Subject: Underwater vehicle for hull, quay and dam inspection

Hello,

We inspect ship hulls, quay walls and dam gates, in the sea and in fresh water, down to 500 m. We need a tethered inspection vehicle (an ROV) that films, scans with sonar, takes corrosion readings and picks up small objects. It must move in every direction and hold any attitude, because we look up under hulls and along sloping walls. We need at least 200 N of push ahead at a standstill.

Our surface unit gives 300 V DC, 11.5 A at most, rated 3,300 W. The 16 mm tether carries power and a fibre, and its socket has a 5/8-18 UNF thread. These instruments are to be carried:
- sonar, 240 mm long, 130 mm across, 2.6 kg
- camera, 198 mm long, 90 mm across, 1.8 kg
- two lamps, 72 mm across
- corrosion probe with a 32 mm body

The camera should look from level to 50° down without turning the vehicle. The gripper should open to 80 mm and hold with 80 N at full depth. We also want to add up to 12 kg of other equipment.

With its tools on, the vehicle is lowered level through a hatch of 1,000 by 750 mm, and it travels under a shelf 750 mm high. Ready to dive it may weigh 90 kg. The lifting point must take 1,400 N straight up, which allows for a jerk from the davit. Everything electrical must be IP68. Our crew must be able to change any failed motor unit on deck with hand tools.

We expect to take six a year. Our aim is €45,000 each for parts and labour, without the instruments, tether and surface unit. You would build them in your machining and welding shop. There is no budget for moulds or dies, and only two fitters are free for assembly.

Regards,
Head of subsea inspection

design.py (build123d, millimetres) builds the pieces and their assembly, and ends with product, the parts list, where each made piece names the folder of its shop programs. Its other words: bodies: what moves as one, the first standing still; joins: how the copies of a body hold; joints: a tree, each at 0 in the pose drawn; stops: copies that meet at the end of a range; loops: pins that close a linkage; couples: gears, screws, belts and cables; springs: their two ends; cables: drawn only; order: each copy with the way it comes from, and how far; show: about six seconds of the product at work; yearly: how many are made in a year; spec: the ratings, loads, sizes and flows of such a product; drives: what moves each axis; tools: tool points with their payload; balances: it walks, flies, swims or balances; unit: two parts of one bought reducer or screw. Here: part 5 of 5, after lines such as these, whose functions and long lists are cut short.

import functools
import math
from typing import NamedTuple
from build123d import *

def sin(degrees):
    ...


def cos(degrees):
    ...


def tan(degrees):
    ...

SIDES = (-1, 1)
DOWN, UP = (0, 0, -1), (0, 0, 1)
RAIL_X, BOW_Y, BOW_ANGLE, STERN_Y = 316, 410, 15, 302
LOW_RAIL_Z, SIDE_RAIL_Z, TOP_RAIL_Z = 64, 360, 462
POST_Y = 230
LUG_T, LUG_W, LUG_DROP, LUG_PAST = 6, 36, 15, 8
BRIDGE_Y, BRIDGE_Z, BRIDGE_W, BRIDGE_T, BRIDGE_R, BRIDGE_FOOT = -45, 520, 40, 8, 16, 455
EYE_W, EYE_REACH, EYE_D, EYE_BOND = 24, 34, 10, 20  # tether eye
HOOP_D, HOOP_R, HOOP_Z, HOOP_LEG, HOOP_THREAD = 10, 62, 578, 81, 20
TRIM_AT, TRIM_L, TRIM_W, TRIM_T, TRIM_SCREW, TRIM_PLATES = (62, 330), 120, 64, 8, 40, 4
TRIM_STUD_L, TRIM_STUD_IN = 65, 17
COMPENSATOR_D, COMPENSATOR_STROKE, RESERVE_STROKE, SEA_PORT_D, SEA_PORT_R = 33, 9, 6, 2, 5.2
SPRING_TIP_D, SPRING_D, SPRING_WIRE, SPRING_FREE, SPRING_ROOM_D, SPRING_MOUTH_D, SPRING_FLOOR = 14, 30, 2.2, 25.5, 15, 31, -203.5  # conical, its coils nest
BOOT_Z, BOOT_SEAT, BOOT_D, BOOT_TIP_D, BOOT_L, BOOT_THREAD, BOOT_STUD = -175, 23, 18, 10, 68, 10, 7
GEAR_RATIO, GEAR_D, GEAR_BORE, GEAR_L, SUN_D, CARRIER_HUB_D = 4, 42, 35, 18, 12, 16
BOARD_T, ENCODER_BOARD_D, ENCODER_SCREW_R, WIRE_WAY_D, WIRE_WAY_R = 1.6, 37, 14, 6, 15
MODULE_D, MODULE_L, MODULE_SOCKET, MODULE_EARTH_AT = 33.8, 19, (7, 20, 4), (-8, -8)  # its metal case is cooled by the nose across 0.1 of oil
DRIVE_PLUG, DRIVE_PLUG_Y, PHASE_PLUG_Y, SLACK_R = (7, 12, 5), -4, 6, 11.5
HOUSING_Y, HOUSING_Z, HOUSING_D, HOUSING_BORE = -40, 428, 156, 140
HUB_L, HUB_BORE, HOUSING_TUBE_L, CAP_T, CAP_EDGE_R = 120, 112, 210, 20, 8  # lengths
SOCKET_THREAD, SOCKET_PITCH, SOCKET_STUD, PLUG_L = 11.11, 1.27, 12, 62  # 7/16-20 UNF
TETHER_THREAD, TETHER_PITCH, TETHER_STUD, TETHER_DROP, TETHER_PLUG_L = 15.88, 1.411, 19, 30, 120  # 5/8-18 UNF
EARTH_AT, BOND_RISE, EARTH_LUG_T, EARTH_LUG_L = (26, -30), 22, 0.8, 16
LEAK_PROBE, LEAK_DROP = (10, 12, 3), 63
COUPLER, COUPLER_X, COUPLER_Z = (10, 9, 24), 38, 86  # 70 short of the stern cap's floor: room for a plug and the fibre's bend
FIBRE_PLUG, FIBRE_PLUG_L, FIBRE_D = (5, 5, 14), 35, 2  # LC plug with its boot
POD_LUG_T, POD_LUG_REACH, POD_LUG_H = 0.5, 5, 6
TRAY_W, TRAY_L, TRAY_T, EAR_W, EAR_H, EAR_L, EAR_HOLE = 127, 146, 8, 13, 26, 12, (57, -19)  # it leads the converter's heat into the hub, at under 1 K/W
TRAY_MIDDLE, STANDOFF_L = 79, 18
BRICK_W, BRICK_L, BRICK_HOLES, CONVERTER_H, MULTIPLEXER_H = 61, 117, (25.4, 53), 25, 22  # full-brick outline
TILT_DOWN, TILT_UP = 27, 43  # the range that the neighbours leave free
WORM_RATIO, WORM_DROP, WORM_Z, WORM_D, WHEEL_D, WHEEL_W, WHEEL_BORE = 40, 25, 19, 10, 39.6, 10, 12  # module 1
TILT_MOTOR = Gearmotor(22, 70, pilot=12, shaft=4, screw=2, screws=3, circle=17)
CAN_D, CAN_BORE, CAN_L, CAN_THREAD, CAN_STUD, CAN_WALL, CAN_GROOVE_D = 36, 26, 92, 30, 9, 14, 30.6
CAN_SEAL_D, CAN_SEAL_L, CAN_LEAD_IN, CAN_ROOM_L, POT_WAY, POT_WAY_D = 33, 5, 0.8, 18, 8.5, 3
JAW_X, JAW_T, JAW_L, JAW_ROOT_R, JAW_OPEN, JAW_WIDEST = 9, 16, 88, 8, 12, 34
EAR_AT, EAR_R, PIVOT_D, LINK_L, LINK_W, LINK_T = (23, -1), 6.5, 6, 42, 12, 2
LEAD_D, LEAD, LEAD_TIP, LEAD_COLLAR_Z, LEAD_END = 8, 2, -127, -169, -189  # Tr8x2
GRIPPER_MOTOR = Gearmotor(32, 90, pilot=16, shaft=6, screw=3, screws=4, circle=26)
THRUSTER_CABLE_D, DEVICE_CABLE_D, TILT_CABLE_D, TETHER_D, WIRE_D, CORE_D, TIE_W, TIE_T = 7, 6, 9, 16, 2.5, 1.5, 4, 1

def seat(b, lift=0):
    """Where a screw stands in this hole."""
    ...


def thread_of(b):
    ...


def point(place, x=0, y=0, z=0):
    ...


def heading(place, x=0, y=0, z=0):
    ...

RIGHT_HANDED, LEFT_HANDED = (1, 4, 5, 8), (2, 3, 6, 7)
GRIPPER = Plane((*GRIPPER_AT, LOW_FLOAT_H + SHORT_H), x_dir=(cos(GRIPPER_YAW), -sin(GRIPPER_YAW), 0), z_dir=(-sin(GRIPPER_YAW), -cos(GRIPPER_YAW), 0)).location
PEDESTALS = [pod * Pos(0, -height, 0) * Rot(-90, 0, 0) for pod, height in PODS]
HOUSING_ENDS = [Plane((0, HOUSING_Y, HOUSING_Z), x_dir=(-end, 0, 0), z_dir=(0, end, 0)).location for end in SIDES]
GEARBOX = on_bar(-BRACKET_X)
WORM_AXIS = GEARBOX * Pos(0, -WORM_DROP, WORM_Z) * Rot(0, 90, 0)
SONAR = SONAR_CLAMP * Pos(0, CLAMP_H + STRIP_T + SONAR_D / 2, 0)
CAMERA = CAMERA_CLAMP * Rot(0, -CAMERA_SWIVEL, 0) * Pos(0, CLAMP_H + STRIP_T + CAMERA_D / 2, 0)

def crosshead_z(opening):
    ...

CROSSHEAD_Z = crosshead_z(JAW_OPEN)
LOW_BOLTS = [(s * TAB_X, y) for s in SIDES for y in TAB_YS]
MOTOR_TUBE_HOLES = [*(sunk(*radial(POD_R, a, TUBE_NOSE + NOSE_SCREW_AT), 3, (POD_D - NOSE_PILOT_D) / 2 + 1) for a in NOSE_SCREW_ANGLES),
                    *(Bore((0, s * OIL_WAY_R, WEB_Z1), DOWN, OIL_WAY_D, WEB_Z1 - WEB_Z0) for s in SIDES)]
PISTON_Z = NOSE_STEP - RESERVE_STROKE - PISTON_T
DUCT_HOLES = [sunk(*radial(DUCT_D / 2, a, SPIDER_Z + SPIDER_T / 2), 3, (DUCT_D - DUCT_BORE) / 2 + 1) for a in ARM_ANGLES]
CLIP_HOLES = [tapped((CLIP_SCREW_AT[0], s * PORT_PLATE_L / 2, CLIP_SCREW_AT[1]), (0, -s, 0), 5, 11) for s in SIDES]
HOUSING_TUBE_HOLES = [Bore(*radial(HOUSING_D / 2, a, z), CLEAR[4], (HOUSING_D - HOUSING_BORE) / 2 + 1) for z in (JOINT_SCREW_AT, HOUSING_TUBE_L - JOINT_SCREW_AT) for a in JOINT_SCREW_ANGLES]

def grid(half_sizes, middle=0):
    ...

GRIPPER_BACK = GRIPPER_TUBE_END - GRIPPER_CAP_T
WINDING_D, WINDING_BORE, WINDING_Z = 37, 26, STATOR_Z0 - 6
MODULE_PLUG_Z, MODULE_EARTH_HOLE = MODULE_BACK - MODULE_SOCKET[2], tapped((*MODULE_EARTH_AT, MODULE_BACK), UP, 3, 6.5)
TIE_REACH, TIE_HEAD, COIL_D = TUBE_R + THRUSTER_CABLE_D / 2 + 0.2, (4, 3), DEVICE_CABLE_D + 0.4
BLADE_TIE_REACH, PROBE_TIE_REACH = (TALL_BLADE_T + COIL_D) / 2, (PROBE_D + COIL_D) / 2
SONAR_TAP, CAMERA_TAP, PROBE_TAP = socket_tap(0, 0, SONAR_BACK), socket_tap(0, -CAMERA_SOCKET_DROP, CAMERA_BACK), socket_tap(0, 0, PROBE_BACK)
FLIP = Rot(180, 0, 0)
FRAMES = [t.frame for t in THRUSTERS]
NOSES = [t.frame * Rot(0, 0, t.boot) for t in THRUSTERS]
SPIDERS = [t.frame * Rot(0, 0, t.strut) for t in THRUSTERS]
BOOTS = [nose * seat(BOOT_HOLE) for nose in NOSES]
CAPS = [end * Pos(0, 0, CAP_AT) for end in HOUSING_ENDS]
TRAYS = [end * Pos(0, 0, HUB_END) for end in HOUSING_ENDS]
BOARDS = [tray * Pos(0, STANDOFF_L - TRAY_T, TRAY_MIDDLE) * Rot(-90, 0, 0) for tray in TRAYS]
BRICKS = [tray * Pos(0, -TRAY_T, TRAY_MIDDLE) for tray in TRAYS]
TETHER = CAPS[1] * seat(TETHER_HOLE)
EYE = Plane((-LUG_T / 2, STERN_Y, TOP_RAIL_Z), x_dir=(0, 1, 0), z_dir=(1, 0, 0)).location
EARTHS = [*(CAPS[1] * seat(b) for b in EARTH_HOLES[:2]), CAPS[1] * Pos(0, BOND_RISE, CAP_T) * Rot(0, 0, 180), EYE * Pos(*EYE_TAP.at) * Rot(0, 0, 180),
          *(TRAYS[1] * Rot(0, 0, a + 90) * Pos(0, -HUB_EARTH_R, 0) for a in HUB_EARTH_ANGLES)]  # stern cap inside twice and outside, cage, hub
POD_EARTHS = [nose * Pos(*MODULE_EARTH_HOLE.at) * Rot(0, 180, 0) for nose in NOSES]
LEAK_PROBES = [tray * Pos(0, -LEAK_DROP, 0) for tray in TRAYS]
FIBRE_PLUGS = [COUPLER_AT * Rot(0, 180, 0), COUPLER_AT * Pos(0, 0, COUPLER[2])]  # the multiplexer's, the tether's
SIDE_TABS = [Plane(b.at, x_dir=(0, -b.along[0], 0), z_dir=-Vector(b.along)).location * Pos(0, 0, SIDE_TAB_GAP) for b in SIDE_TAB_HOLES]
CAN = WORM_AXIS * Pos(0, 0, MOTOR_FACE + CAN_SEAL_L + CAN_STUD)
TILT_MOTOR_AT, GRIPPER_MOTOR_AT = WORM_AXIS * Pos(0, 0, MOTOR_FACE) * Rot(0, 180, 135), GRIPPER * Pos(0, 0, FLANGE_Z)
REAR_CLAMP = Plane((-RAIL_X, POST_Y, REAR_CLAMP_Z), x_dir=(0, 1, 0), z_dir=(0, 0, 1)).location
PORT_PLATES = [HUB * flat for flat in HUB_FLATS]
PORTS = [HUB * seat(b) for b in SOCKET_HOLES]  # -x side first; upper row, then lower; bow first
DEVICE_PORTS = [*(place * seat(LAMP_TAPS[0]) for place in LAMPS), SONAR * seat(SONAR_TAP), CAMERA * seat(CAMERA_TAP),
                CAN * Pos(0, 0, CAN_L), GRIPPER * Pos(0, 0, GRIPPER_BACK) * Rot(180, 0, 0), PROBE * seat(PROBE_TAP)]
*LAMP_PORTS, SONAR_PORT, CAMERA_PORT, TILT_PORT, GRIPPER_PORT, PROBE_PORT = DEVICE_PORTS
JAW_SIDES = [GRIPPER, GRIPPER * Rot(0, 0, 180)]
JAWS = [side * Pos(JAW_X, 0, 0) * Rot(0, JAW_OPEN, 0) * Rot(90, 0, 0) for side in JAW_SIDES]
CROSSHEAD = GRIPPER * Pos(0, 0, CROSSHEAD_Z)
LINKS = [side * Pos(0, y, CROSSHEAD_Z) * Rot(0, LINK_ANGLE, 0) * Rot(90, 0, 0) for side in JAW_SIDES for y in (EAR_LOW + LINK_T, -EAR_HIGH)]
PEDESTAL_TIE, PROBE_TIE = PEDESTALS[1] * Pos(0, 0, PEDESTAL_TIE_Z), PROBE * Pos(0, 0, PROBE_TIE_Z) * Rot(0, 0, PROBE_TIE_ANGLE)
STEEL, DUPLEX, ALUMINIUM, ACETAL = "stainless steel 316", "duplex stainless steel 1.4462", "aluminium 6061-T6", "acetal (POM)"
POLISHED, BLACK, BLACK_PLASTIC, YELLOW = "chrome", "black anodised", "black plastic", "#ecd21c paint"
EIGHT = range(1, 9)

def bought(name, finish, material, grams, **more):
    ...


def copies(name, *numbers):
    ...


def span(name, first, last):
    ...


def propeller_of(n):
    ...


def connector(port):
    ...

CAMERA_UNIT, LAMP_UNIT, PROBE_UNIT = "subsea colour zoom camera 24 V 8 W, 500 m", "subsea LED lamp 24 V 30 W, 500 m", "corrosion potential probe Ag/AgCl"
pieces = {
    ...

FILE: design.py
    "Probe body": bought(PROBE_UNIT, BLACK_PLASTIC, ACETAL, 300, threads=[thread_of(PROBE_TAP)]),
    "Probe cone": bought(PROBE_UNIT, "white plastic", ACETAL, 65),
    "Probe tip": bought(PROBE_UNIT, "stainless steel", STEEL, 8),
}

bodies = {
    "frame": ["Bow rail-1"],
    **{f"propeller {n}": [propeller_of(n), *(f"{name}-{n}" for name in ("Propeller shaft", "Planet carrier", "Thrust bearing inner", "Shaft clip", "Drive pin", "Propeller washer", "Propeller screw"))] for n in EIGHT},
    **{f"rotor {n}": [*(f"{name}-{n}" for name in ("Rotor shaft", "Rotor", "Sun gear", "Encoder magnet")), *copies("Motor bearing inner", 2 * n - 1, 2 * n)] for n in EIGHT},
    **{f"piston {n}": [f"{name}-{n}" for name in ("Compensator", "Piston O-ring")] for n in EIGHT},
    "crossbar": ["Crossbar-1", "Tilt shaft-1", "Worm wheel-1", "Potentiometer rotor-1", "Cross bolt-1", "Cross nut-1", *span("Clamp base", 1, 2), *span("Clamp cap", 1, 2),
                 *span("Strip screw", 1, 4), "Sonar strip-1", "Camera strip-1", "Sonar-1", *span("Sonar band", 1, 2), "Camera-1", "Camera window-1", "Camera band-1",
                 *span("Lamp clamp", 1, 2), *span("Lamp screw", 1, 4), *span("Pinch screw", 1, 2), *span("Lamp", 1, 2), *span("Lamp face", 1, 2),
                 *(c for port in (*LAMP_PORTS, SONAR_PORT, CAMERA_PORT) for c in connector(port))],
    "worm": ["Worm-1", "Tilt motor shaft-1"],
    "lead screw": ["Lead screw-1", "Gripper motor shaft-1", "Thrust bearing inner-9", "Shaft clip-9"],
    "push rod": ["Push rod-1", "Lead nut-1", "Crosshead-1", "Rod pin-1", "Link screw-1", "Pivot nut-3"],
    **{f"jaw {n}": [f"Jaw-{n}", f"Link screw-{n + 1}", f"Link washer-{n}", f"Pivot nut-{n + 3}", f"Jaw bush-{n}", *copies("Ear bush", 2 * n - 1, 2 * n)] for n in (1, 2)},
    **{f"link {n}": [f"Link-{n}"] for n in range(1, 5)},
}


def thruster_joins(n):
    tube, shaft, tail, prop = (f"{name}-{n}" for name in ("Motor tube", "Rotor shaft", "Tail housing", "Propeller shaft"))
    pedestal_copy = f"Tall pedestal-{n}" if n <= 4 else f"Short pedestal-{n - 4}"
    return [[f"Stator-{n}", tube, "glue"], [f"Rotor-{n}", shaft, "glue"], [f"Encoder magnet-{n}", shaft, "glue"], [f"End shield-{n}", tube, "press"],
            *([c, shaft, "press"] for c in copies("Motor bearing inner", 2 * n - 1, 2 * n)),
            [f"Motor bearing outer-{2 * n - 1}", tube, "glue"], [f"Wire grommet-{n}", f"End shield-{n}", "press"],
            [f"Ring gear-{n}", tube, "glue"], [f"Sun gear-{n}", shaft, "glue"],
            [f"Thrust bearing inner-{n}", prop, "press"], [f"Thrust bearing outer-{n}", tail, "press"], [f"Shaft seal-{n}", tail, "press"], [f"Drive pin-{n}", prop, "press"],
            [f"Propeller screw-{n}", prop, "glue"], [tail, tube, "glue"], [f"Shaft clip-{n}", prop, "snap"], [f"Retaining ring-{n}", tail, "snap"],
            *([c, held, "clamp"] for c in copies("Pod clamp", 2 * n - 1, 2 * n) for held in (tube, pedestal_copy))]


joins = [
    # TIG welds, purged and polished; 2209 filler on every bow rail, stern rail and stringer
    *([a, b, "weld"] for a, b in [
        ("Bow rail-1", "Bow rail-2"), ("Bow rail-3", "Stern rail-1"), *((f"Post-{n}", r) for n in (1, 2) for r in ("Bow rail-1", "Bow rail-3")),
        *((f"Post-{n}", r) for n in (3, 4) for r in ("Bow rail-2", "Stern rail-1")), *((f"Side rail-{n}", f"Post-{n + k}") for n in (1, 2) for k in (0, 2)),
        *((f"Stringer-{n}", other) for n in (1, 2) for other in ("Bow rail-3", "Stern rail-1", "Lifting bridge-1")),
        *((f"Bolt spacer-{n}", f"Stringer-{2 - n % 2}") for n in range(1, 5)),
        *((f"Float tab-{n}", "Bow rail-1" if y < 0 else "Bow rail-2") for n, (_, y) in enumerate(LOW_BOLTS, 1)),
        *((f"Thruster lug-{n}", f"Post-{n}") for n in range(1, 5)), ("Tether eye-1", "Stern rail-1"),
        *((f"Side tab-{n}", f"Bow rail-{2 - n % 2}") for n in range(1, 5)),
        *(pair for n in (1, 2) for pair in ((f"Hoop post-{n}", "Lifting bridge-1"), (f"Hoop collar-{n}", "Lifting hoop-1"))),
        ("Outer guard hoop-1", "Guard plate-1"), ("Inner guard hoop-1", "Guard plate-1")]),
    # epoxy in the floats, retaining compound on round seats, medium threadlocker on the tails and the gripper's head
    # threadlocker on every screw that has no lock nut and carries no earth, listed only for the propellers
    *([c, "Upper float-1", "glue"] for c in span("Large insert", 1, 8) + span("Small insert", 1, 8)),
    *([c, "Lower float-1", "glue"] for c in span("Large insert", 9, 45)),
    *([f"Trim stud-{n}", f"Large insert-{30 + n}", "glue"] for n in (1, 2)),
    *([f"Strap liner-{n}", f"Housing strap-{n}", "glue"] for n in (1, 2)),
    *(join for n in EIGHT for join in thruster_joins(n)),
    *([f"Standoff-{n}", f"Tray-{(n + 3) // 4}", "press"] for n in EIGHT),
    *([f"Post clamp-{2 * n - k}", held, "clamp"] for n in (1, 2) for k in (0, 1) for held in (f"Post-{n}", f"Post bracket-{n}")),
    ["Pivot bush-1", "Pivot block-1", "press"], ["Journal bush-1", "Tilt housing-1", "press"], ["Worm bush-1", "Tilt housing-1", "press"],
    ["Cover bush-1", "Tilt cover-1", "press"], ["Tilt seal-1", "Tilt cover-1", "press"], ["Adapter dowel-1", "Motor adapter-1", "press"], ["Wire sleeve-1", "Motor adapter-1", "press"],
    ["Potentiometer case-1", "Tilt housing-1", "glue"], ["Potentiometer rotor-1", "Tilt shaft-1", "glue"], ["Worm wheel-1", "Tilt shaft-1", "glue"],
    *([c, "Crossbar-1", "clamp"] for c in span("Clamp base", 1, 2) + span("Clamp cap", 1, 2) + span("Lamp clamp", 1, 2)),
    ["Clamp base-3", "Post-3", "clamp"], ["Clamp cap-3", "Post-3", "clamp"],
    *([c, held, "clamp"] for c in span("Sonar band", 1, 2) for held in ("Sonar-1", "Sonar strip-1")),
    *(["Camera band-1", held, "clamp"] for held in ("Camera-1", "Camera strip-1")),
    *([c, "Gripper tube-1", "clamp"] for c in span("Gripper block", 1, 2)), ["Gripper head-1", "Gripper tube-1", "glue"], ["Rod buffer-1", "Bearing sleeve-1", "press"],
    *([c, f"Jaw-{n}", "press"] for n in (1, 2) for c in (f"Jaw bush-{n}", *copies("Ear bush", 2 * n - 1, 2 * n))),
    *([c, "Hub-1", "glue"] for c in span("Leak probe", 1, 2)), ["Fibre coupler-1", "Tray-2", "glue"], ["Blocking diode-1", "Power board-1", "solder"],
    ["Flange dowel-1", "Motor flange-1", "press"], ["Thrust bearing outer-9", "Bearing sleeve-1", "press"], ["Thrust bearing inner-9", "Lead screw-1", "press"],
    ["Shaft clip-9", "Lead screw-1", "snap"], ["Retaining ring-9", "Bearing sleeve-1", "snap"], ["Lead nut-1", "Push rod-1", "glue"], ["Rod pin-1", "Crosshead-1", "press"],
    ["Rod seal-1", "Gripper head-1", "press"], ["Rod bush-1", "Gripper head-1", "press"], ["Bush ring-1", "Gripper head-1", "snap"],
    *([f"Cable tie-{n}", f"Post-{n}" if n < 3 else f"Side rail-{(n + 1) // 4}", "tie"] for n in range(1, 11)), *([c, "Bow rail-3", "tie"] for c in span("Rail tie", 1, 2)),
    *([f"Rail tie-{n + 1}", f"Post-{n}", "tie"] for n in (2, 3)), ["Pedestal tie-1", "Tall pedestal-2", "tie"], ["Probe tie-1", "Probe body-1", "tie"],
]


def hinge(name, on, moves, place, way=(0, 0, 1), **more):
    return {"name": name, "type": "hinge", "on": on, "moves": moves, "at": point(place), "axis": heading(place, *way), **more}


ROD_OPEN, ROD_SHUT = round(crosshead_z(JAW_WIDEST) - CROSSHEAD_Z, 1), round(crosshead_z(0.3) - CROSSHEAD_Z, 1)
axes = [
    *(hinge(f"thruster {n}", "frame", f"propeller {n}", FRAMES[n - 1]) for n in EIGHT),
    *(hinge(f"motor {n}", "frame", f"rotor {n}", FRAMES[n - 1]) for n in EIGHT),
    *({"name": f"compensator {n}", "type": "slide", "on": "frame", "moves": f"piston {n}", "at": point(FRAMES[n - 1], z=PISTON_Z), "axis": heading(FRAMES[n - 1], z=1),
       "range": [RESERVE_STROKE - COMPENSATOR_STROKE, RESERVE_STROKE], "holds_by": "load"} for n in EIGHT),
    hinge("tilt", "frame", "crossbar", GEARBOX, (0, 0, -1), range=[-TILT_DOWN, TILT_UP]),
    hinge("tilt worm", "frame", "worm", WORM_AXIS),
    {"name": "gripper", "type": "slide", "on": "frame", "moves": "push rod", "at": point(CROSSHEAD), "axis": heading(GRIPPER, z=1), "range": [ROD_OPEN, ROD_SHUT]},
    hinge("gripper screw", "frame", "lead screw", GRIPPER_MOTOR_AT),
    *(hinge(f"jaw pivot {n}", "frame", f"jaw {n}", JAWS[n - 1]) for n in (1, 2)),
    *(hinge(f"link pin {n}", "push rod", f"link {n}", LINKS[n - 1]) for n in range(1, 5)),
]


# ---------------------------------------------------------------- cables

def lead(points, d, finish, bodies=(), bend=None):
    """A cable along straight runs between these corners; the first corners may ride on other bodies."""
    points = [Vector(p) for p in points]
    owner = [*bodies, *["frame"] * len(points)]
    ways = [(b - a).normalized() for a, b in zip(points, points[1:])]
    halves = [0, *(tan(u.get_angle(v) / 2) for u, v in zip(ways, ways[1:])), 0]
    fits = [(b - a).length / (p + q + 1e-6) for a, b, p, q in zip(points, points[1:], halves, halves[1:])]
    through = [[owner[0], points[0], ways[0]]]
    for k in range(1, len(points) - 1):
        reach = min(fits[k - 1], fits[k], bend or 9 * d) * halves[k]
        for spot, way in ((points[k] - ways[k - 1] * reach, ways[k - 1]), (points[k] + ways[k] * reach, ways[k])):
            if (spot - through[-1][1]).length > 1 and (spot - points[-1]).length > 1:
                through.append([owner[k], spot, way])
    return {"d": d, "finish": finish, "through": [*through, ["frame", points[-1], ways[-1]]]}


def cores(points, d, *finishes):
    """Wires that run side by side along these corners."""
    across = Plane(points[0], z_dir=Vector(points[1]) - Vector(points[0]))
    spread = [(across.x_dir * cos(a) + across.y_dir * sin(a)) * 0.6 * d for a in range(0, 360, 360 // len(finishes))]
    return [lead([Vector(p) + shift for p in points], d, finish) for shift, finish in zip(spread, finishes)]


def whip(start, length, corners, side, port, d, finish, body="frame", stub=35):
    """From a plug or boot over these corners (given for +x) to a port of the hub."""
    end = PORTS[port + 8 * (side > 0)]
    return lead([point(start, z=length), point(start, z=length + stub), *((side * x, y, z) for x, y, z in corners), point(end, z=PLUG_L + 55), point(end, z=PLUG_L)], d, finish, (body, body))


BLUE, BLACK_CABLE, THREE_CORES = "#2440c8 rubber", "black rubber", ("red rubber", "black rubber", "grey rubber")
BUS_PAIR, LOW_PAIR = ("red rubber", "black rubber"), ("orange rubber", "grey rubber")  # feed and return at 300 V and at 24 V
EARTH_CORE, FIBRE = "green-yellow rubber", "#40b8c8 rubber"
TIED_X, TIED_Y = RAIL_X - TIE_REACH * cos(45), POST_Y + TIE_REACH * sin(45)
TIED_OVER, TIED_UNDER = (SIDE_RAIL_Z + s * TIE_REACH * sin(45) for s in (1, -1))
THRUSTER_WAYS = [  # corners, port, straight run out of the boot: lower bow, lower stern, upper bow, upper stern
    ([(275, -305, 68), (TIED_X, -TIED_Y, 90), (TIED_X, -TIED_Y, 170), (288, -273, 220), (288, -273, 310), (295, -245, 375), (298, -218, 375), (TIED_X, -192, TIED_OVER), (TIED_X, -145, TIED_OVER), (270, -75, 385), (220, -53, 320)], 1, 45),
    ([(292, 205, 66), (283, 207, 200), (297, 205, 325), (TIED_X, 165, TIED_UNDER), (TIED_X, 60, TIED_UNDER), (230, -27, 285)], 2, 22),
    ([(235, -105, 300)], 0, 35),
    ([(235, 60, 290)], 3, 35),
]
# The crossbar's cables hang in a free bight from the plug to the first tie: 230 long at a lamp, 510 at the sonar and 330 at the camera.
# With straight runs out of plug and tie, the ends of the tilt range ask 176, 460 and 270
DEVICE_WAYS = [  # corners, side, port, body: lamps, sonar, camera, tilt drive, gripper, probe
    *(([(215, -150, 375), (255, -125, 405), (280, -135, 370), (TIED_X, -128, TIED_UNDER), (TIED_X, -68, TIED_UNDER), (215, -79, 245)], side, 4, "crossbar") for side in SIDES),
    ([(50, 120, 170), (145, 70, 255), (255, 45, 400), (TIED_X, 12, TIED_OVER), (TIED_X, -35, TIED_OVER), (265, -45, 300), (205, -45, 235)], -1, 6, "crossbar"),
    ([(135, -90, 445), (190, -35, 450), (270, -60, 410), (TIED_X, -36, TIED_OVER), (TIED_X, 22, TIED_OVER), (250, 25, 310), (205, -45, 240)], 1, 5, "crossbar"),
    ([(-235, 60, 228), (-95, 60, 222), (47, 60, 287), (150, 45, 262)], 1, 7, "frame"),
    ([(130, 35, 90), (180, 40, 150), (165, 5, 225)], -1, 7, "frame"),
    ([(50, -80, 60), (150, -110, 57), *(point(PEDESTAL_TIE, BLADE_TIE_REACH, y) for y in (-52, 35)), (135, -275, 57),
      *(point(PROBE_TIE, PROBE_TIE_REACH, z=z) for z in (55, -25)), (115, -95, 80), (140, -27, 235)], 1, 6, "frame"),
]
DEVICE_CABLES = [*[(DEVICE_CABLE_D, BLACK_CABLE)] * 3, (DEVICE_CABLE_D, BLUE), (TILT_CABLE_D, "#1f62c4 rubber"), *[(DEVICE_CABLE_D, BLACK_CABLE)] * 2]

# Plugs on the boards, as (x, y); +y is toward the hub
THRUSTER_OUTLETS = [(s * 41, y) for y in (42, 16, -10, -36) for s in SIDES]
TETHER_INLET, CONVERTER_OUTLET = (29, -54), (26, 54)
THRUSTER_PLUGS = [(x, y) for y in (54, 43) for x in (-30, -10, 10, 30)]
DEVICE_PLUGS = {"lamp 1": (-38, 31), "lamp 2": (38, 31), "tilt": (-16, 31), "gripper": (21, 31), "probe": (-40, -30)}
SUPPLY_PLUG, LINK_PLUG, DEPTH_PLUG, LEAK_PLUGS = (3, 31), (20, -54), (-10, -54), [(-42, 2), (-42, -8)]
LANE = 26  # wires run this far over a board


def down_to(board, plug):
    return [point(BOARDS[board], *plug, rise) for rise in (LANE, BOARD_T)]


def from_port(port, board, plug):
    inside = [point(PORTS[port], z=-SOCKET_STUD), point(PORTS[port], z=-SOCKET_STUD - 30)]
    return [*inside, point(BOARDS[board], 0.8 * plug[0], TRAY_MIDDLE + 5, LANE - 4), *down_to(board, plug)]


def under(brick, x, z, drop=12):
    return point(BRICKS[brick], x, -drop, z)


def onto(lug):
    return [point(EARTHS[lug], 0, EARTH_LUG_L + run, 2) for run in (14, 0)]


def service_loop(cap, half, z0, z1):
    """One turn of slack inside a cap, which lets the cap stand 150 off its tube while its leads are plugged or undone."""
    return [point(CAPS[cap], x * half, y * half, z0 + (z1 - z0) * k / 3) for k, (x, y) in enumerate(((-1, -0.8), (-1, 1), (1, 1), (1, 0)))]


def nose_core(nose, out, aft, finish):
    """From the penetrator to the drive's plug in one turn of slack behind the wire guard; out and aft give its place in the bundle."""
    r, z, plug_z = SLACK_R + out, BOOT_Z - 1 + aft, MODULE_PLUG_Z - DRIVE_PLUG[2] / 2 + aft
    corners = [(BOOT_SEAT - BOOT_STUD, 2 + out, z), (r - 2, 2 + out, z), (r - 4, r, z), (-r, r, z), (-r, -r - 1, z), (r, -r - 1, plug_z),
               (r, out - 2, plug_z), (DRIVE_PLUG[0] / 2, out - 2, plug_z)]
    return lead([point(nose, *corner) for corner in corners], CORE_D, finish)


THRUSTER_PORTS = [THRUSTER_WAYS[n // 2][1] + 8 * (n % 2) for n in range(8)]
DEVICE_HUB_PORTS = [port + 8 * (side > 0) for _, side, port, _ in DEVICE_WAYS]
HUB_SIDE, FAR_SIDE = -BRICK_L / 2, BRICK_L / 2

# Supply rails
#   300 V DC, 11.5 A from the surface unit, whose stop button and insulation monitor open its contactor: tether, stern cap, 16 A inlet fuse, blocking diode, bus.
#     The diode keeps the bus's charge off the tether's pins; two bleeders (18 k on 142 uF) also bring the bus under 60 V in 4.3 s.
#     Eight outlets, each behind a 4 A fuse: 0.75 mm2 pair, power socket, blue cable, drive module, three phases to the stator (2.5 A each; the controller caps the sum).
#     One outlet behind a 2 A fuse: converter. All fuses are 450 V DC links in 500 V holders.
#     The surface unit limits the sum to 11.5 A, under the inlet's 12 A; each drive module reports its current over RS-485.
#     The drives let the water stop a propeller and don't brake above 320 V. Capacitors and a string of suppressors, behind a 3.15 A fuse, take what the tether and the windings give back:
#     the suppressors stand off 320 V and hold 11.5 A at 405 V, under the converter's 425 V and the 450 V of capacitors and drives.
#   24 V, 12 A from the converter: control board, and multiplexer with its outlets to the sonar (0.8 A) and the camera (0.4 A).
#     Control board: bridge to the tilt motor (0.5 A), bridge to the gripper motor (1.5 A), a switch to each lamp (1.3 A), logic supply and RS-485 to each drive module.
#     Each feed that leaves the housing has a fuse of its own: 0.2 A to a drive module, 2 A to a lamp, 50 mA to the potentiometer and to the gripper's encoder.
#     Both RS-485 pairs, to the drive modules and to the multiplexer, have a TVS array where they leave the board, and are biased to idle high.
#     The gripper homes slowly on its buffer; from there its encoder ends the opening stroke, and the bridge's current limit the closing one.
#   5 V and 3.3 V from the control board's regulators: controller, inertial unit, depth sensor, tilt potentiometer, gripper encoder, probe input, a leak probe at the bottom of each tube.
#   Earth: tether, studs in the stern cap, studs on the hub, a core to each thruster; a bonding wire joins the stern cap to the cage.
#     In a thruster the penetrator's shell earths the nose, and the plug's earth contact the stud on the drive's case, and so the motor tube, through two screws and the bare end shield.
#     Water in a thruster's oil trips the insulation monitor.
#     Gripper, tilt drive, lamps, camera and sonar see only the isolated 24 V.
#   Each encoder takes 5 V from its drive module. The watchdog zeroes all drives when the fibre link falls silent.
# The 24 V leads under the gripper's cap and the motor can lie on the axis, 120 long and twisted backward beforehand; they are drawn straight
cables = [
    *(whip(BOOTS[n], BOOT_L, THRUSTER_WAYS[n // 2][0], SIDES[n % 2], THRUSTER_WAYS[n // 2][1], THRUSTER_CABLE_D, BLUE, stub=THRUSTER_WAYS[n // 2][2]) for n in range(8)),
    *(whip(start, PLUG_L, corners, side, port, *look, body, 30) for start, (corners, side, port, body), look in zip(DEVICE_PORTS, DEVICE_WAYS, DEVICE_CABLES)),
    *(nose_core(nose, *place, finish) for nose in NOSES for place, finish in zip(grid((CORE_D / 2, CORE_D / 2)), (*THREE_CORES, EARTH_CORE))),
    *(lead([point(nose, -MODULE_SOCKET[0] / 2, PHASE_PLUG_Y, MODULE_PLUG_Z + 2), point(nose, MODULE_EARTH_AT[0], PHASE_PLUG_Y, MODULE_PLUG_Z + 2),
            *(point(lug, 0, POD_LUG_REACH, POD_LUG_H + rise) for rise in (4, 0))], CORE_D, EARTH_CORE) for nose, lug in zip(NOSES, POD_EARTHS)),
    *(core for nose in NOSES
      for core in cores([point(nose, 0, y, z) for y, z in ((WIRE_WAY_R, WINDING_Z), (WIRE_WAY_R, BOOT_Z + 1.5), (PHASE_PLUG_Y, BOOT_Z + 1.5), (PHASE_PLUG_Y, MODULE_PLUG_Z))], CORE_D, *THREE_CORES)),
    *(core for n, port in enumerate(THRUSTER_PORTS) for core in cores(from_port(port, 1, THRUSTER_OUTLETS[n ^ 1]), 2, *BUS_PAIR)),
    *(lead(from_port(port, 0, THRUSTER_PLUGS[4 * (n // 4) + 2 * (n % 2) + n // 2 % 2]), WIRE_D, "grey rubber") for n, port in enumerate(THRUSTER_PORTS)),
    *(core for k, plug in zip((0, 1, 4, 5, 6), DEVICE_PLUGS.values()) for core in cores(from_port(DEVICE_HUB_PORTS[k], 0, plug), CORE_D, *LOW_PAIR)),
    *(core for k, x in ((2, -20), (3, 20))
      for core in cores([*(point(PORTS[DEVICE_HUB_PORTS[k]], z=-SOCKET_STUD - run) for run in (0, 30)), under(0, x, HUB_SIDE - 25), under(0, x, HUB_SIDE)], CORE_D, *LOW_PAIR)),
    *cores([point(TETHER, z=-TETHER_STUD), point(CAPS[1], 0, -TETHER_DROP, -24), *service_loop(1, 36, -24, -28), point(CAPS[1], 0, 0, -32),
            point(BOARDS[1], 0, -TRAY_MIDDLE + 10, LANE), *down_to(1, TETHER_INLET)], WIRE_D, *BUS_PAIR),
    *cores([under(1, 0, HUB_SIDE), under(1, 0, HUB_SIDE - 32), point(BOARDS[1], CONVERTER_OUTLET[0], BRICK_L / 2 + 32, LANE), *down_to(1, CONVERTER_OUTLET)], 2, *BUS_PAIR),
    *cores([under(1, 12, HUB_SIDE), under(1, 12, HUB_SIDE - 60), point(BOARDS[0], 3, TRAY_MIDDLE + 5, LANE), *down_to(0, SUPPLY_PLUG)], WIRE_D, *LOW_PAIR),
    *cores([under(1, -8, HUB_SIDE), under(0, 8, HUB_SIDE)], CORE_D, *LOW_PAIR),
    lead([point(TETHER, 0, -4, -TETHER_STUD), point(CAPS[1], 0, -TETHER_DROP - 4, -18), *service_loop(1, COUPLER_X, -18, -18)[:3],
          *(point(FIBRE_PLUGS[1], z=FIBRE_PLUG_L + run) for run in (17, 0))], FIBRE_D, FIBRE),
    lead([point(FIBRE_PLUGS[0], z=FIBRE_PLUG_L), point(FIBRE_PLUGS[0], z=COUPLER_Z + 24), under(0, 0, HUB_SIDE - 40), under(0, 0, HUB_SIDE)], FIBRE_D, FIBRE),
    lead([point(TETHER, 3, 0, -TETHER_STUD), point(CAPS[1], 3, -TETHER_DROP, -14), point(CAPS[1], 14, 0, -14), *onto(0)], 2, EARTH_CORE),
    lead([*onto(1)[::-1], *service_loop(1, 36, -6, -12)[1:], point(CAPS[1], 0, 15, -14), point(CAPS[1], 0, 15, -28), point(TRAYS[1], 0, 58, TRAY_L - 10),
          point(TRAYS[1], 0, 58, 30), point(EARTHS[4], 0, EARTH_LUG_L + 14, 16), *onto(4)], 2, EARTH_CORE),
    *(lead([point(PORTS[port], z=-SOCKET_STUD), point(PORTS[port], z=-SOCKET_STUD - 30), point(TRAYS[1], 0, 15, -20), *onto(5 + n % 4)], CORE_D, EARTH_CORE)
      for n, port in enumerate(THRUSTER_PORTS)),
    lead([*onto(2)[::-1], point(EARTHS[2], 0, EARTH_LUG_L + 14, 30), *onto(3)], 2, EARTH_CORE),
    *(lead([*(point(probe, 0, rise, LEAK_PROBE[2] / 2) for rise in (LEAK_PROBE[1] / 2, 20)), point(TRAYS[0], -20, 0, -25), point(BOARDS[0], -24, TRAY_MIDDLE + 5, LANE),
            *down_to(0, plug)], 2, "grey rubber") for probe, plug in zip(LEAK_PROBES, LEAK_PLUGS)),
    lead([under(0, 20, FAR_SIDE), under(0, 20, FAR_SIDE + 22), point(BOARDS[0], 20, -BRICK_L / 2 - 22, LANE), *down_to(0, LINK_PLUG)], WIRE_D, "grey rubber"),
    lead([point(CAPS[0], z=-16), point(CAPS[0], z=-28), *service_loop(0, 40, -10, -10), point(CAPS[0], 30, -10, -30),
          point(BOARDS[0], DEPTH_PLUG[0], -TRAY_MIDDLE + 8, LANE), *down_to(0, DEPTH_PLUG)], 2, "grey rubber"),
    *cores([point(CAN, z=CAN_L - SOCKET_STUD), point(TILT_MOTOR_AT, z=-TILT_MOTOR.length)], CORE_D, *THREE_CORES[:2]),
    *cores([point(GEARBOX, 5, -12, WORM_Z - POT_WAY), point(GEARBOX, 11, POT_WAY - WORM_DROP, WORM_Z - POT_WAY), point(CAN, POT_WAY, POT_WAY, 62), point(CAN, 0, 0, 71), point(CAN, z=CAN_L - SOCKET_STUD)], 0.8, *THREE_CORES),
    *cores([point(GRIPPER, z=GRIPPER_BACK + SOCKET_STUD), point(GRIPPER_MOTOR_AT, z=-GRIPPER_MOTOR.length)], CORE_D, *THREE_CORES[:2]),
    # The lanyard's woven grip takes the tether's pull ahead of a slack bight; only a stub of the tether is drawn
    lead([point(TETHER, z=TETHER_PLUG_L), point(TETHER, z=TETHER_PLUG_L + 45)], TETHER_D, "yellow rubber"),
    lead([point(EYE, EYE_REACH + EYE_W / 2 - 2, -5, LUG_T / 2), point(TETHER, z=TETHER_PLUG_L + 40) + Vector(0, 0, TETHER_D / 2)], 4, "stainless steel"),
]


# ---------------------------------------------------------------- order of assembly

def put(names, way=None, travel=40, **more):
    names = [names] if isinstance(names, str) else names
    return {"put": names, **({"from": way, "travel": travel} if way is not None else {}), **more}


def each(names, places, travel=30):
    """One step for each copy, from above its seat."""
    return [put(name, heading(place, z=1), travel) for name, place in zip(names, places)]


def strapped(names):
    return put(names, in_place="opened")


def group(name, *steps):
    return {"group": name, "steps": list(steps)}


def bearing_pair(kind, n):
    return [f"{kind} inner-{n}", f"{kind} outer-{n}"]


def pod_steps(n):
    frame, nose = FRAMES[n - 1], NOSES[n - 1]
    aft, fore = heading(frame, z=1), heading(frame, z=-1)
    return [
        group(f"rotor {n}", put(f"Rotor shaft-{n}"), put(f"Rotor-{n}", fore, 70), put(bearing_pair("Motor bearing", 2 * n - 1), aft, 25),
              put(bearing_pair("Motor bearing", 2 * n), fore, 15), put(f"Encoder magnet-{n}", fore, 10)),
        group(f"shaft {n}", put(f"Propeller shaft-{n}"), put(bearing_pair("Thrust bearing", n), aft, 60), put(f"Shaft clip-{n}", heading(frame, x=-1), 20)),
        group(f"tail {n}", put(f"Tail housing-{n}"), put(f"@shaft {n}", fore, 95), put(f"Retaining ring-{n}", fore, 45), put(f"Shaft seal-{n}", aft, 45),
              put(f"Drive pin-{n}", heading(frame, x=1), 25), put(f"Pod O-ring-{n}", fore, 25)),
        group(f"piston {n}", put(f"Compensator-{n}"), put(f"Piston O-ring-{n}", aft, 10), put(f"Piston spring-{n}", fore, 35)),
        group(f"nose {n}", put(f"Nose cap-{n}"), put(f"@piston {n}", aft, 80), put(f"Wire guard-{n}", aft), put(f"Guard ring-{n}", aft),
              put(f"Cable boot-{n}", heading(nose, x=1), 20), put(f"Nose ring-{n}", aft, 25), put(f"Nose O-ring-{n}", aft, 20)),
        group(f"shield {n}", put(f"End shield-{n}"), put(f"Wave washer-{n}", aft, 15), put(f"Wire grommet-{n}", fore, 20)),
        group(f"pod {n}", put(f"Motor tube-{n}"), put(f"Stator-{n}", fore, 95), put(f"@rotor {n}", fore, 115), put(f"@shield {n}", fore, 40),
              put(f"Encoder board-{n}", fore, 30), put(f"Drive module-{n}", fore, 30), put(copies("Encoder board screw", 2 * n - 1, 2 * n), fore, 35),
              put(f"Pod earth lug-{n}", fore, 15), put(f"Pod earth screw-{n}", fore, 15), put([f"Ring gear-{n}", f"Sun gear-{n}", f"Planet carrier-{n}"], aft, 45),
              put(f"@tail {n}", aft, 35),
              # The nose stands 60 off on its cores while their plug goes in; they fall back into their turn as it is pushed home
              put(f"Drive plug-{n}", fore, 15), put(f"@nose {n}", fore, 60), *each(span("Nose screw", 3 * n - 2, 3 * n), [nose * seat(b) for b in MOTOR_TUBE_HOLES], 15),
              put(f"Filling seal-{n}", heading(nose, y=1), 15), put(f"Filling screw-{n}", heading(nose, y=1), 15)),
        group(f"duct {n}", put(f"Spider-{n}"), put(f"Duct-{n}", aft, 20), *each(span("Duct screw", 3 * n - 2, 3 * n), [SPIDERS[n - 1] * seat(b) for b in DUCT_HOLES], 15)),
    ]


def propeller_steps(n, travel):
    aft = heading(FRAMES[n - 1], z=1)
    return [put(f"@duct {n}", aft, travel), put(span("Spider screw", 3 * n - 2, 3 * n), aft, travel), put(propeller_of(n), aft, travel),
            put(f"Propeller washer-{n}", aft, travel), put(f"Propeller screw-{n}", aft, travel)]


def mount_top_thruster(n):
    inward = heading(FRAMES[n - 1], y=1)
    way = [inward * 50, (0, 0, 150)]
    return [put(f"Short pedestal-{n - 4}", inward, 40), put(copies("Pedestal washer", 2 * n - 1, 2 * n), path=way), put(copies("Lug screw", 2 * n - 9, 2 * n - 8), path=way),
            put(f"@pod {n}", path=[inward * 35, heading(FRAMES[n - 1], z=120)]), strapped(copies("Pod clamp", 2 * n - 1, 2 * n))]


def mount_low_thruster(n):
    way = [(0, 0, 40), (-SIDES[n - 1] * 60, 0, 0), (0, -480, 0)] if n <= 2 else [(0, 0, 40), (0, 480, 0)]
    return [group(f"thruster {n}", put(f"@pod {n}"), *propeller_steps(n, 60)), put(f"@thruster {n}", path=way),
            strapped(copies("Pod clamp", 2 * n - 1, 2 * n))]


def mount_tray(k):
    """Its ears bear on bare faces of the hub, in heat paste."""
    out = heading(HOUSING_ENDS[k], z=1)
    return [put(f"Leak probe-{k + 1}", out, 15), put(f"@tray {k + 1}", out, 30), put(span("Tray screw", 2 * k + 1, 2 * k + 2), out, 160)]


def housing_end(k, *plugs):
    """Tube and cap of the bow (0) or the stern (1) half; the cap's leads are plugged while it stands off."""
    out, first = heading(HOUSING_ENDS[k], z=1), 4 * k + 1
    tube = HOUSING_ENDS[k] * Pos(0, 0, HUB_L / 2)
    return [put(span("Housing O-ring", first, first + 1), out, 200), put(f"Housing tube-{k + 1}", out, 220), *plugs, put(f"@cap {k + 1}", out, 45),
            *each(span("Housing screw", 6 * k + 1, 6 * k + 6), [tube * seat(b) for b in HOUSING_TUBE_HOLES], 20)]


def tray_steps(k, brick_copy, board_copy, *more):
    first = 4 * k + 1
    return group(f"tray {k + 1}", put(f"Tray-{k + 1}"), put(span("Standoff", first, first + 3), DOWN, 20), put(brick_copy, DOWN), put(span("Brick screw", first, first + 3), UP, 20),
                 *more, put(board_copy, UP, 20), put(span("Board screw", first, first + 3), UP, 20))


def plugged(port, travel=20):
    return put(connector(port), heading(port, z=1), travel)

def port_plate_steps(n):
    place, screws = PORT_PLATES[n - 1], (2 * n - 1, 2 * n)
    return [put(f"Port plate-{n}", heading(place, z=1), 70), put(copies("Port plate screw", *screws), heading(place, z=1), 80),
            *each(copies("Clip screw", *screws), [place * seat(b) for b in CLIP_HOLES], 15)]


def earthed(n):
    return each([f"Earth lug-{n}", f"Earth screw-{n}"], [EARTHS[n - 1]] * 2, 40)


def side_plates(name, first_screw, first_insert):
    return [step for k, s in enumerate(SIDES) for step in (put(span("Large insert", first_insert + 4 * k, first_insert + 4 * k + 3), (s, 0, 0), 30), put(span(name, 2 * k + 1, 2 * k + 2), (s, 0, 0), 20),
                                                           put(span("Plate screw", first_screw + 4 * k, first_screw + 4 * k + 3), (s, 0, 0), 30))]


def instrument_steps(k, place, strip_copy, instrument):
    out = heading(place, y=1)
    return [put(f"Clamp base-{k + 1}", out, 25), put(f"Clamp cap-{k + 1}", -out, 25), put(strip_copy, out, 15), put(span("Strip screw", 2 * k + 1, 2 * k + 2), out, 55),
            put(instrument, out, 30)]


AHEAD, ASTERN, INBOARD, OUTBOARD = (0, -1, 0), (0, 1, 0), (1, 0, 0), (-1, 0, 0)
TIPS, BUTT = heading(GRIPPER, z=1), heading(GRIPPER, z=-1)
order = [
    put("Bow rail-1"), put("Bow rail-2", ASTERN), put(span("Float tab", 1, 3), INBOARD, 20), put(span("Float tab", 4, 6), OUTBOARD, 20), put(span("Side tab", 1, 4), DOWN, 20),
    put(span("Post", 1, 2), UP), put(span("Side rail", 1, 2), ASTERN), put(span("Post", 3, 4), ASTERN, 30), put("Bow rail-3", UP), put(span("Stringer", 1, 2), ASTERN),
    put("Stern rail-1", ASTERN, 30), put(span("Bolt spacer", 1, 4), UP), put("Lifting bridge-1", UP, 60), put("Tether eye-1", ASTERN), *each(span("Thruster lug", 1, 4), PEDESTALS[4:8]),
    put(span("Hoop post", 1, 2), UP, 20), put("Housing key-1", DOWN, 20), put("Key screw-1", DOWN, 30),
    *(step for n in EIGHT for step in pod_steps(n)),
    *(step for n in range(5, 9) for step in mount_top_thruster(n)),
    put(span("Housing saddle", 1, 2), UP), strapped(span("Rail tie", 1, 4)),
    group("guard", put("Guard plate-1"), put("Inner guard hoop-1", UP, 20), put("Outer guard hoop-1", UP, 70)),
    group("upper float", put("Upper float-1"), put(span("Small insert", 1, 8), UP, 20), *side_plates("Upper side plate", 1, 1), put(span("Long sleeve", 1, 4), UP, 110),
          put("@guard", UP, 20), put("Port cover-1", UP, 20), put(span("Cover screw", 1, 8), UP, 20)),
    put("@upper float", UP, 120), put(span("Upper float bolt", 1, 4), UP, 140), put(span("Float nut", 1, 4), DOWN, 25),
    group("hoop", put("Lifting hoop-1"), put(span("Hoop collar", 1, 2), DOWN, 85)),
    *(step for n in range(5, 9) for step in propeller_steps(n, 140)),
    put("@hoop", UP, 80), put(span("Bridge nut", 1, 2), DOWN, 50),
    tray_steps(0, "Multiplexer-1", "Control board-1"),
    tray_steps(1, "Converter-1", "Power board-1", put("Fibre coupler-1", DOWN, 30), put("Fibre plug-1", AHEAD, 15), put("Blocking diode-1", UP, 20), put("Diode screw-1", UP, 20)),
    group("cap 1", put("Bow cap-1"), put("Depth sensor-1", ASTERN, 45), put(span("Housing O-ring", 3, 4), ASTERN)),
    group("cap 2", put("Stern cap-1"), put(["Tether socket-1", "Tether plug-1"], ASTERN, 20), put(span("Housing O-ring", 7, 8), AHEAD),
          put(span("Anode", 1, 2), ASTERN, 20), put(span("Anode screw", 1, 2), ASTERN, 30), *earthed(1), *earthed(2), *earthed(3)),
    # Both trays are wired on the open hub before either tube goes on
    group("housing", put("Hub-1"), *(step for n in range(5, 10) for step in earthed(n)), *map(plugged, PORTS), *port_plate_steps(1), *port_plate_steps(2),
          *mount_tray(0), *mount_tray(1), *housing_end(0), *housing_end(1, put("Fibre plug-2", ASTERN, 80)), put("Vent plug-1", AHEAD, 15)),
    *(group(f"strap {n}", put(f"Housing strap-{n}"), put(f"Strap liner-{n}", UP, 110)) for n in (1, 2)),
    group("gripper drive", put(["Lead screw-1", "Lead nut-1"]), put(bearing_pair("Thrust bearing", 9), BUTT, 25), put("Shaft clip-9", heading(GRIPPER, x=-1), 20), put("Bearing sleeve-1", BUTT, 80),
          put("Retaining ring-9", TIPS, 60), put("Rod buffer-1", TIPS, 55), put("Push rod-1", TIPS, 35)),
    group("gripper motor", put("Motor flange-1"), put("Flange dowel-1", BUTT, 15), put(["Gripper motor case-1", "Gripper motor shaft-1"], BUTT, 30), put(span("Gripper motor screw", 1, 4), TIPS, 25)),
    group("gripper head", put("Gripper head-1"), put("Rod seal-1", BUTT, 45), put("Rod bush-1", BUTT), put("Bush ring-1", BUTT), put("Pod O-ring-9", BUTT, 20)),
    group("gripper cap", put("Gripper cap-1"), put("Pod O-ring-10", TIPS, 20), plugged(GRIPPER_PORT)),
    group("yoke", put("Yoke-1"), put("Crosshead-1", UP, 35)),
    *(group(f"jaw {n}", put(f"Jaw-{n}"), *each([f"Jaw bush-{n}", *copies("Ear bush", 2 * n - 1, 2 * n)], [jaw, jaw, jaw * FLIP])) for n, jaw in enumerate(JAWS, 1)),
    group("gripper", put("Gripper tube-1"), put("@gripper motor", TIPS, 190), put("@gripper drive", TIPS, 95), put("@gripper head", TIPS, 90), put("@gripper cap", BUTT, 25),
          put("@yoke", TIPS, 45), put(span("Yoke screw", 1, 4), TIPS, 100), put("Rod pin-1", UP, 30),
          put("Gripper block-1", BUTT, 280), put("Gripper block-2", BUTT, 130), put(span("Block washer", 1, 4), UP, 60),
          *(put(f"@jaw {n}", heading(side, x=1)) for n, side in enumerate(JAW_SIDES, 1)), put(span("Pivot screw", 1, 2), UP), put(span("Pivot nut", 1, 2), DOWN, 15),
          put("Link-1", UP, 15), put("Link-4", UP, 15), put("Link-3", DOWN, 15), put("Link-2", DOWN, 15), put("Link washer-1", UP, 15),
          put(span("Link screw", 1, 3), UP, 50), put("Link washer-2", DOWN, 15), put(span("Pivot nut", 3, 5), DOWN, 15)),
    group("probe", put("Probe mount-1"), put(["Probe body-1", "Probe cone-1", "Probe tip-1"], AHEAD, 180), put("Probe set screw-1", UP, 30), plugged(PROBE_PORT),
          put(span("Probe mount washer", 1, 2), UP, 45)),
    group("lower float", put("Lower float-1"), *side_plates("Lower side plate", 9, 9), put(span("Large insert", 17, 32), UP, 30), put("Large insert-33", AHEAD, 30),
          *each(span("Large insert", 34, 37), SIDE_TABS), put(span("Large insert", 38, 45), DOWN), put(span("Trim stud", 1, 2), UP, 30),
          put(f"Trim plate-{TRIM_PLATES + 1}", DOWN, 20), put(span("Trim screw", 1, 2), DOWN, 30),
          put("Bow fender-1", AHEAD, 15), put("Fender screw-1", AHEAD, 30), put(span("Short sleeve", 1, 6), DOWN, 65), put(span("Tall pedestal", 1, 4), UP, 20),
          put(span("Pedestal washer", 1, 8), UP, 10), put(span("Pedestal screw", 1, 8), UP, 25)),
    put("@lower float", DOWN, 150), put(span("Lower float bolt", 1, 6), DOWN, 75), put(span("Float nut", 5, 10), UP, 20),
    put(span("Side tab shim", 1, 4), DOWN), *each(span("Side tab washer", 1, 4), SIDE_TABS), *each(span("Side tab screw", 1, 4), SIDE_TABS),
    put("@gripper", path=[(0, 0, 30), (0, -450, 0)]), put(span("Block pinch screw", 1, 2) + span("Block foot screw", 1, 2), path=[(0, 0, 115), (0, -350, 0)]),
    put("@probe", path=[(0, 0, 30), (0, -330, 0)]), put(span("Probe mount screw", 1, 2), path=[(0, 0, 90), (0, -150, 0)]),
    *(step for n in range(1, 5) for step in mount_low_thruster(n)), strapped(["Pedestal tie-1", "Probe tie-1"]),
    group("tilt shaft", put("Tilt shaft-1"), put("Worm wheel-1", OUTBOARD, 30)),
    group("tilt cover", put("Tilt cover-1"), put("Cover bush-1", OUTBOARD, 15), put("Tilt seal-1", INBOARD, 25), put("Pod O-ring-11", OUTBOARD, 15)),
    group("tilt motor", put("Motor adapter-1"), put("Adapter dowel-1", AHEAD, 10), put("Wire sleeve-1", AHEAD, 10), put(["Tilt motor case-1", "Tilt motor shaft-1"], ASTERN, 25),
          put(span("Tilt motor screw", 1, 3), AHEAD, 25), put("Worm-1", AHEAD, 20)),
    group("motor can", put("Motor can-1"), put("Can O-ring-1", AHEAD, 20), plugged(TILT_PORT)),
    group("tilt drive", put("Tilt housing-1"), put("Journal bush-1", INBOARD), put("Thrust washer-1", INBOARD), put("Worm bush-1", ASTERN, 65), put(["Potentiometer case-1", "Potentiometer rotor-1"], INBOARD),
          put("@tilt shaft", INBOARD, 45), put("@tilt motor", ASTERN, 65), put("@tilt cover", INBOARD, 45), put(span("Tilt cover screw", 1, 4), INBOARD, 20), put("@motor can", ASTERN, 80)),
    group("pivot", put("Pivot block-1"), put("Pivot bush-1", INBOARD, 30)),
    *(group(f"lamp {n}", put([f"Lamp-{n}", f"Lamp face-{n}"]), plugged(LAMP_PORTS[n - 1])) for n in (1, 2)),
    group("crossbar", put("Crossbar-1"), put("Lamp clamp-1", OUTBOARD, 45), put("Lamp clamp-2", INBOARD, 85), put(span("Pinch screw", 1, 2), ASTERN, 35),
          *instrument_steps(0, SONAR, "Sonar strip-1", "Sonar-1"), strapped(span("Sonar band", 1, 2)), plugged(SONAR_PORT),
          *instrument_steps(1, CAMERA, "Camera strip-1", ["Camera-1", "Camera window-1"]), strapped("Camera band-1"), plugged(CAMERA_PORT),
          put("@tilt drive", OUTBOARD, 35), put("Cross bolt-1", AHEAD, 35), put("Cross nut-1", ASTERN, 12), put("@pivot", INBOARD, 30),
          put("@lamp 1", AHEAD, 80), put("@lamp 2", AHEAD, 80), put(span("Lamp screw", 1, 4), ASTERN, 65)),
    put("Post bracket-1", path=[(15, 0, 0), (0, -250, 0)]), put("Post bracket-2", path=[(-15, 0, 0), (0, -250, 0)]), strapped(span("Post clamp", 1, 4)),
    put("@crossbar", AHEAD, 400), put(span("Bracket screw", 1, 2), OUTBOARD, 45), put(span("Bracket screw", 3, 4), INBOARD, 45), strapped(span("Cable tie", 1, 10)),
    put("Clamp base-3", heading(REAR_CLAMP, y=1), 25), put("Clamp cap-3", heading(REAR_CLAMP, y=-1), 25),
    put(span("Rear clamp screw", 1, 2), heading(REAR_CLAMP, y=1), 50), *earthed(4),
    *(put(f"Trim plate-{k + 1}", path=[(0, 0, TRIM_STUD_L - TRIM_STUD_IN + 1 - k * TRIM_T), (0, 160, 0)]) for k in range(TRIM_PLATES)),
    put(span("Trim washer", 1, 2), UP, 20), put(span("Trim nut", 1, 2), UP, 20),
    # The housing goes in last and comes out first, through the stern
    put("@housing", turn={"at": point(CAPS[0], 0, HOUSING_D / 2, CAP_T), "axis": INBOARD, "angle": -3}, path=[(0, 0, -38), (0, 140, 0), (0, 0, -30), (0, 640, 0)]),
    put("@strap 1", path=[(0, 0, -14), (0, -280, 0)]), put("@strap 2", path=[(0, 0, -115), (0, 420, 0)]), put(span("Strap screw", 1, 4), DOWN, 55),
]

SPIN = {f"thruster {n}": 1 if n in RIGHT_HANDED else -1 for n in EIGHT}
product = {
    "name": "Inspection class ROV with eight vectored thrusters",
    "yearly": 6,
    "pieces": pieces,
    "bodies": bodies,
    "joins": joins,
    "joints": axes,
    "stops": [{"joint": f"compensator {n}", "at": end, "between": [f"Compensator-{n}", f"{stop}-{n}"]}
              for n in EIGHT for end, stop in ((RESERVE_STROKE - COMPENSATOR_STROKE, "Nose cap"), (RESERVE_STROKE, "Wire guard"))],
    "loops": [{"between": [f"link {n}", f"jaw {(n + 1) // 2}"], "at": point(LINKS[n - 1], y=LINK_L), "axis": UP} for n in range(1, 5)],
    "couples": [*({"follows": f"motor {n}", "drive": f"thruster {n}", "ratio": GEAR_RATIO, "between": [f"Sun gear-{n}", f"Planet carrier-{n}"], "unit": True} for n in EIGHT),
                {"follows": "tilt worm", "drive": "tilt", "ratio": WORM_RATIO, "between": ["Worm-1", "Worm wheel-1"], "unit": True},
                {"follows": "gripper screw", "drive": "gripper", "ratio": -360 / LEAD, "between": ["Lead screw-1", "Lead nut-1"], "unit": True}],
    "springs": [{"copy": f"Piston spring-{n}", "from": ["frame", point(FRAMES[n - 1], z=SPRING_FLOOR)], "to": [f"piston {n}", point(FRAMES[n - 1], z=PISTON_Z)]} for n in EIGHT],
    "drives": [*({"joint": f"thruster {n}", "by": [f"Stator-{n}", f"Rotor-{n}"], "rated": 2, "peak": 3, "speed": 18000} for n in EIGHT),
               {"joint": "tilt", "by": ["Tilt motor case-1", "Tilt motor shaft-1"], "rated": 5, "peak": 6, "speed": 20},
               {"joint": "gripper", "by": ["Gripper motor case-1", "Gripper motor shaft-1"], "rated": 1100, "peak": 1300, "speed": 5.3}],
    # Side plates and trim plates give way to a payload, up to 5.4 kg of its weight in water; a denser one brings a slab of foam for the keel's inserts
    "tools": [{"on": "Jaw-1", "at": point(GRIPPER, z=JAW_L - 30), "payload_kg": 12}],
    "balances": True,
    "cables": cables,
    "order": order,
    "show": [{"move": {**{name: 720 * hand for name, hand in SPIN.items()}, "tilt": TILT_UP}, "seconds": 2, "steady": True},
             {"move": {**{name: 1260 * hand for name, hand in SPIN.items()}, "tilt": -TILT_DOWN, "gripper": ROD_OPEN}, "seconds": 2, "steady": True},
             {"light": True, "seconds": 0.5},
             {"move": {**{name: 1620 * hand for name, hand in SPIN.items()}, "gripper": ROD_SHUT}, "seconds": 1.2, "steady": True},
             {"move": {**{name: 1080 * hand for name, hand in SPIN.items()}, "tilt": 0}, "seconds": 1.2, "steady": True}],
    "spec": {"grams": 70000, "size": [655, None, 645], "volts": 300, "watts": 3300, "ip": 68,
             "loads": [{"on": "Lifting hoop-1", "newtons": 1400, "way": UP, "at": (0, BRIDGE_Y, HOOP_Z + HOOP_R)}]},
}
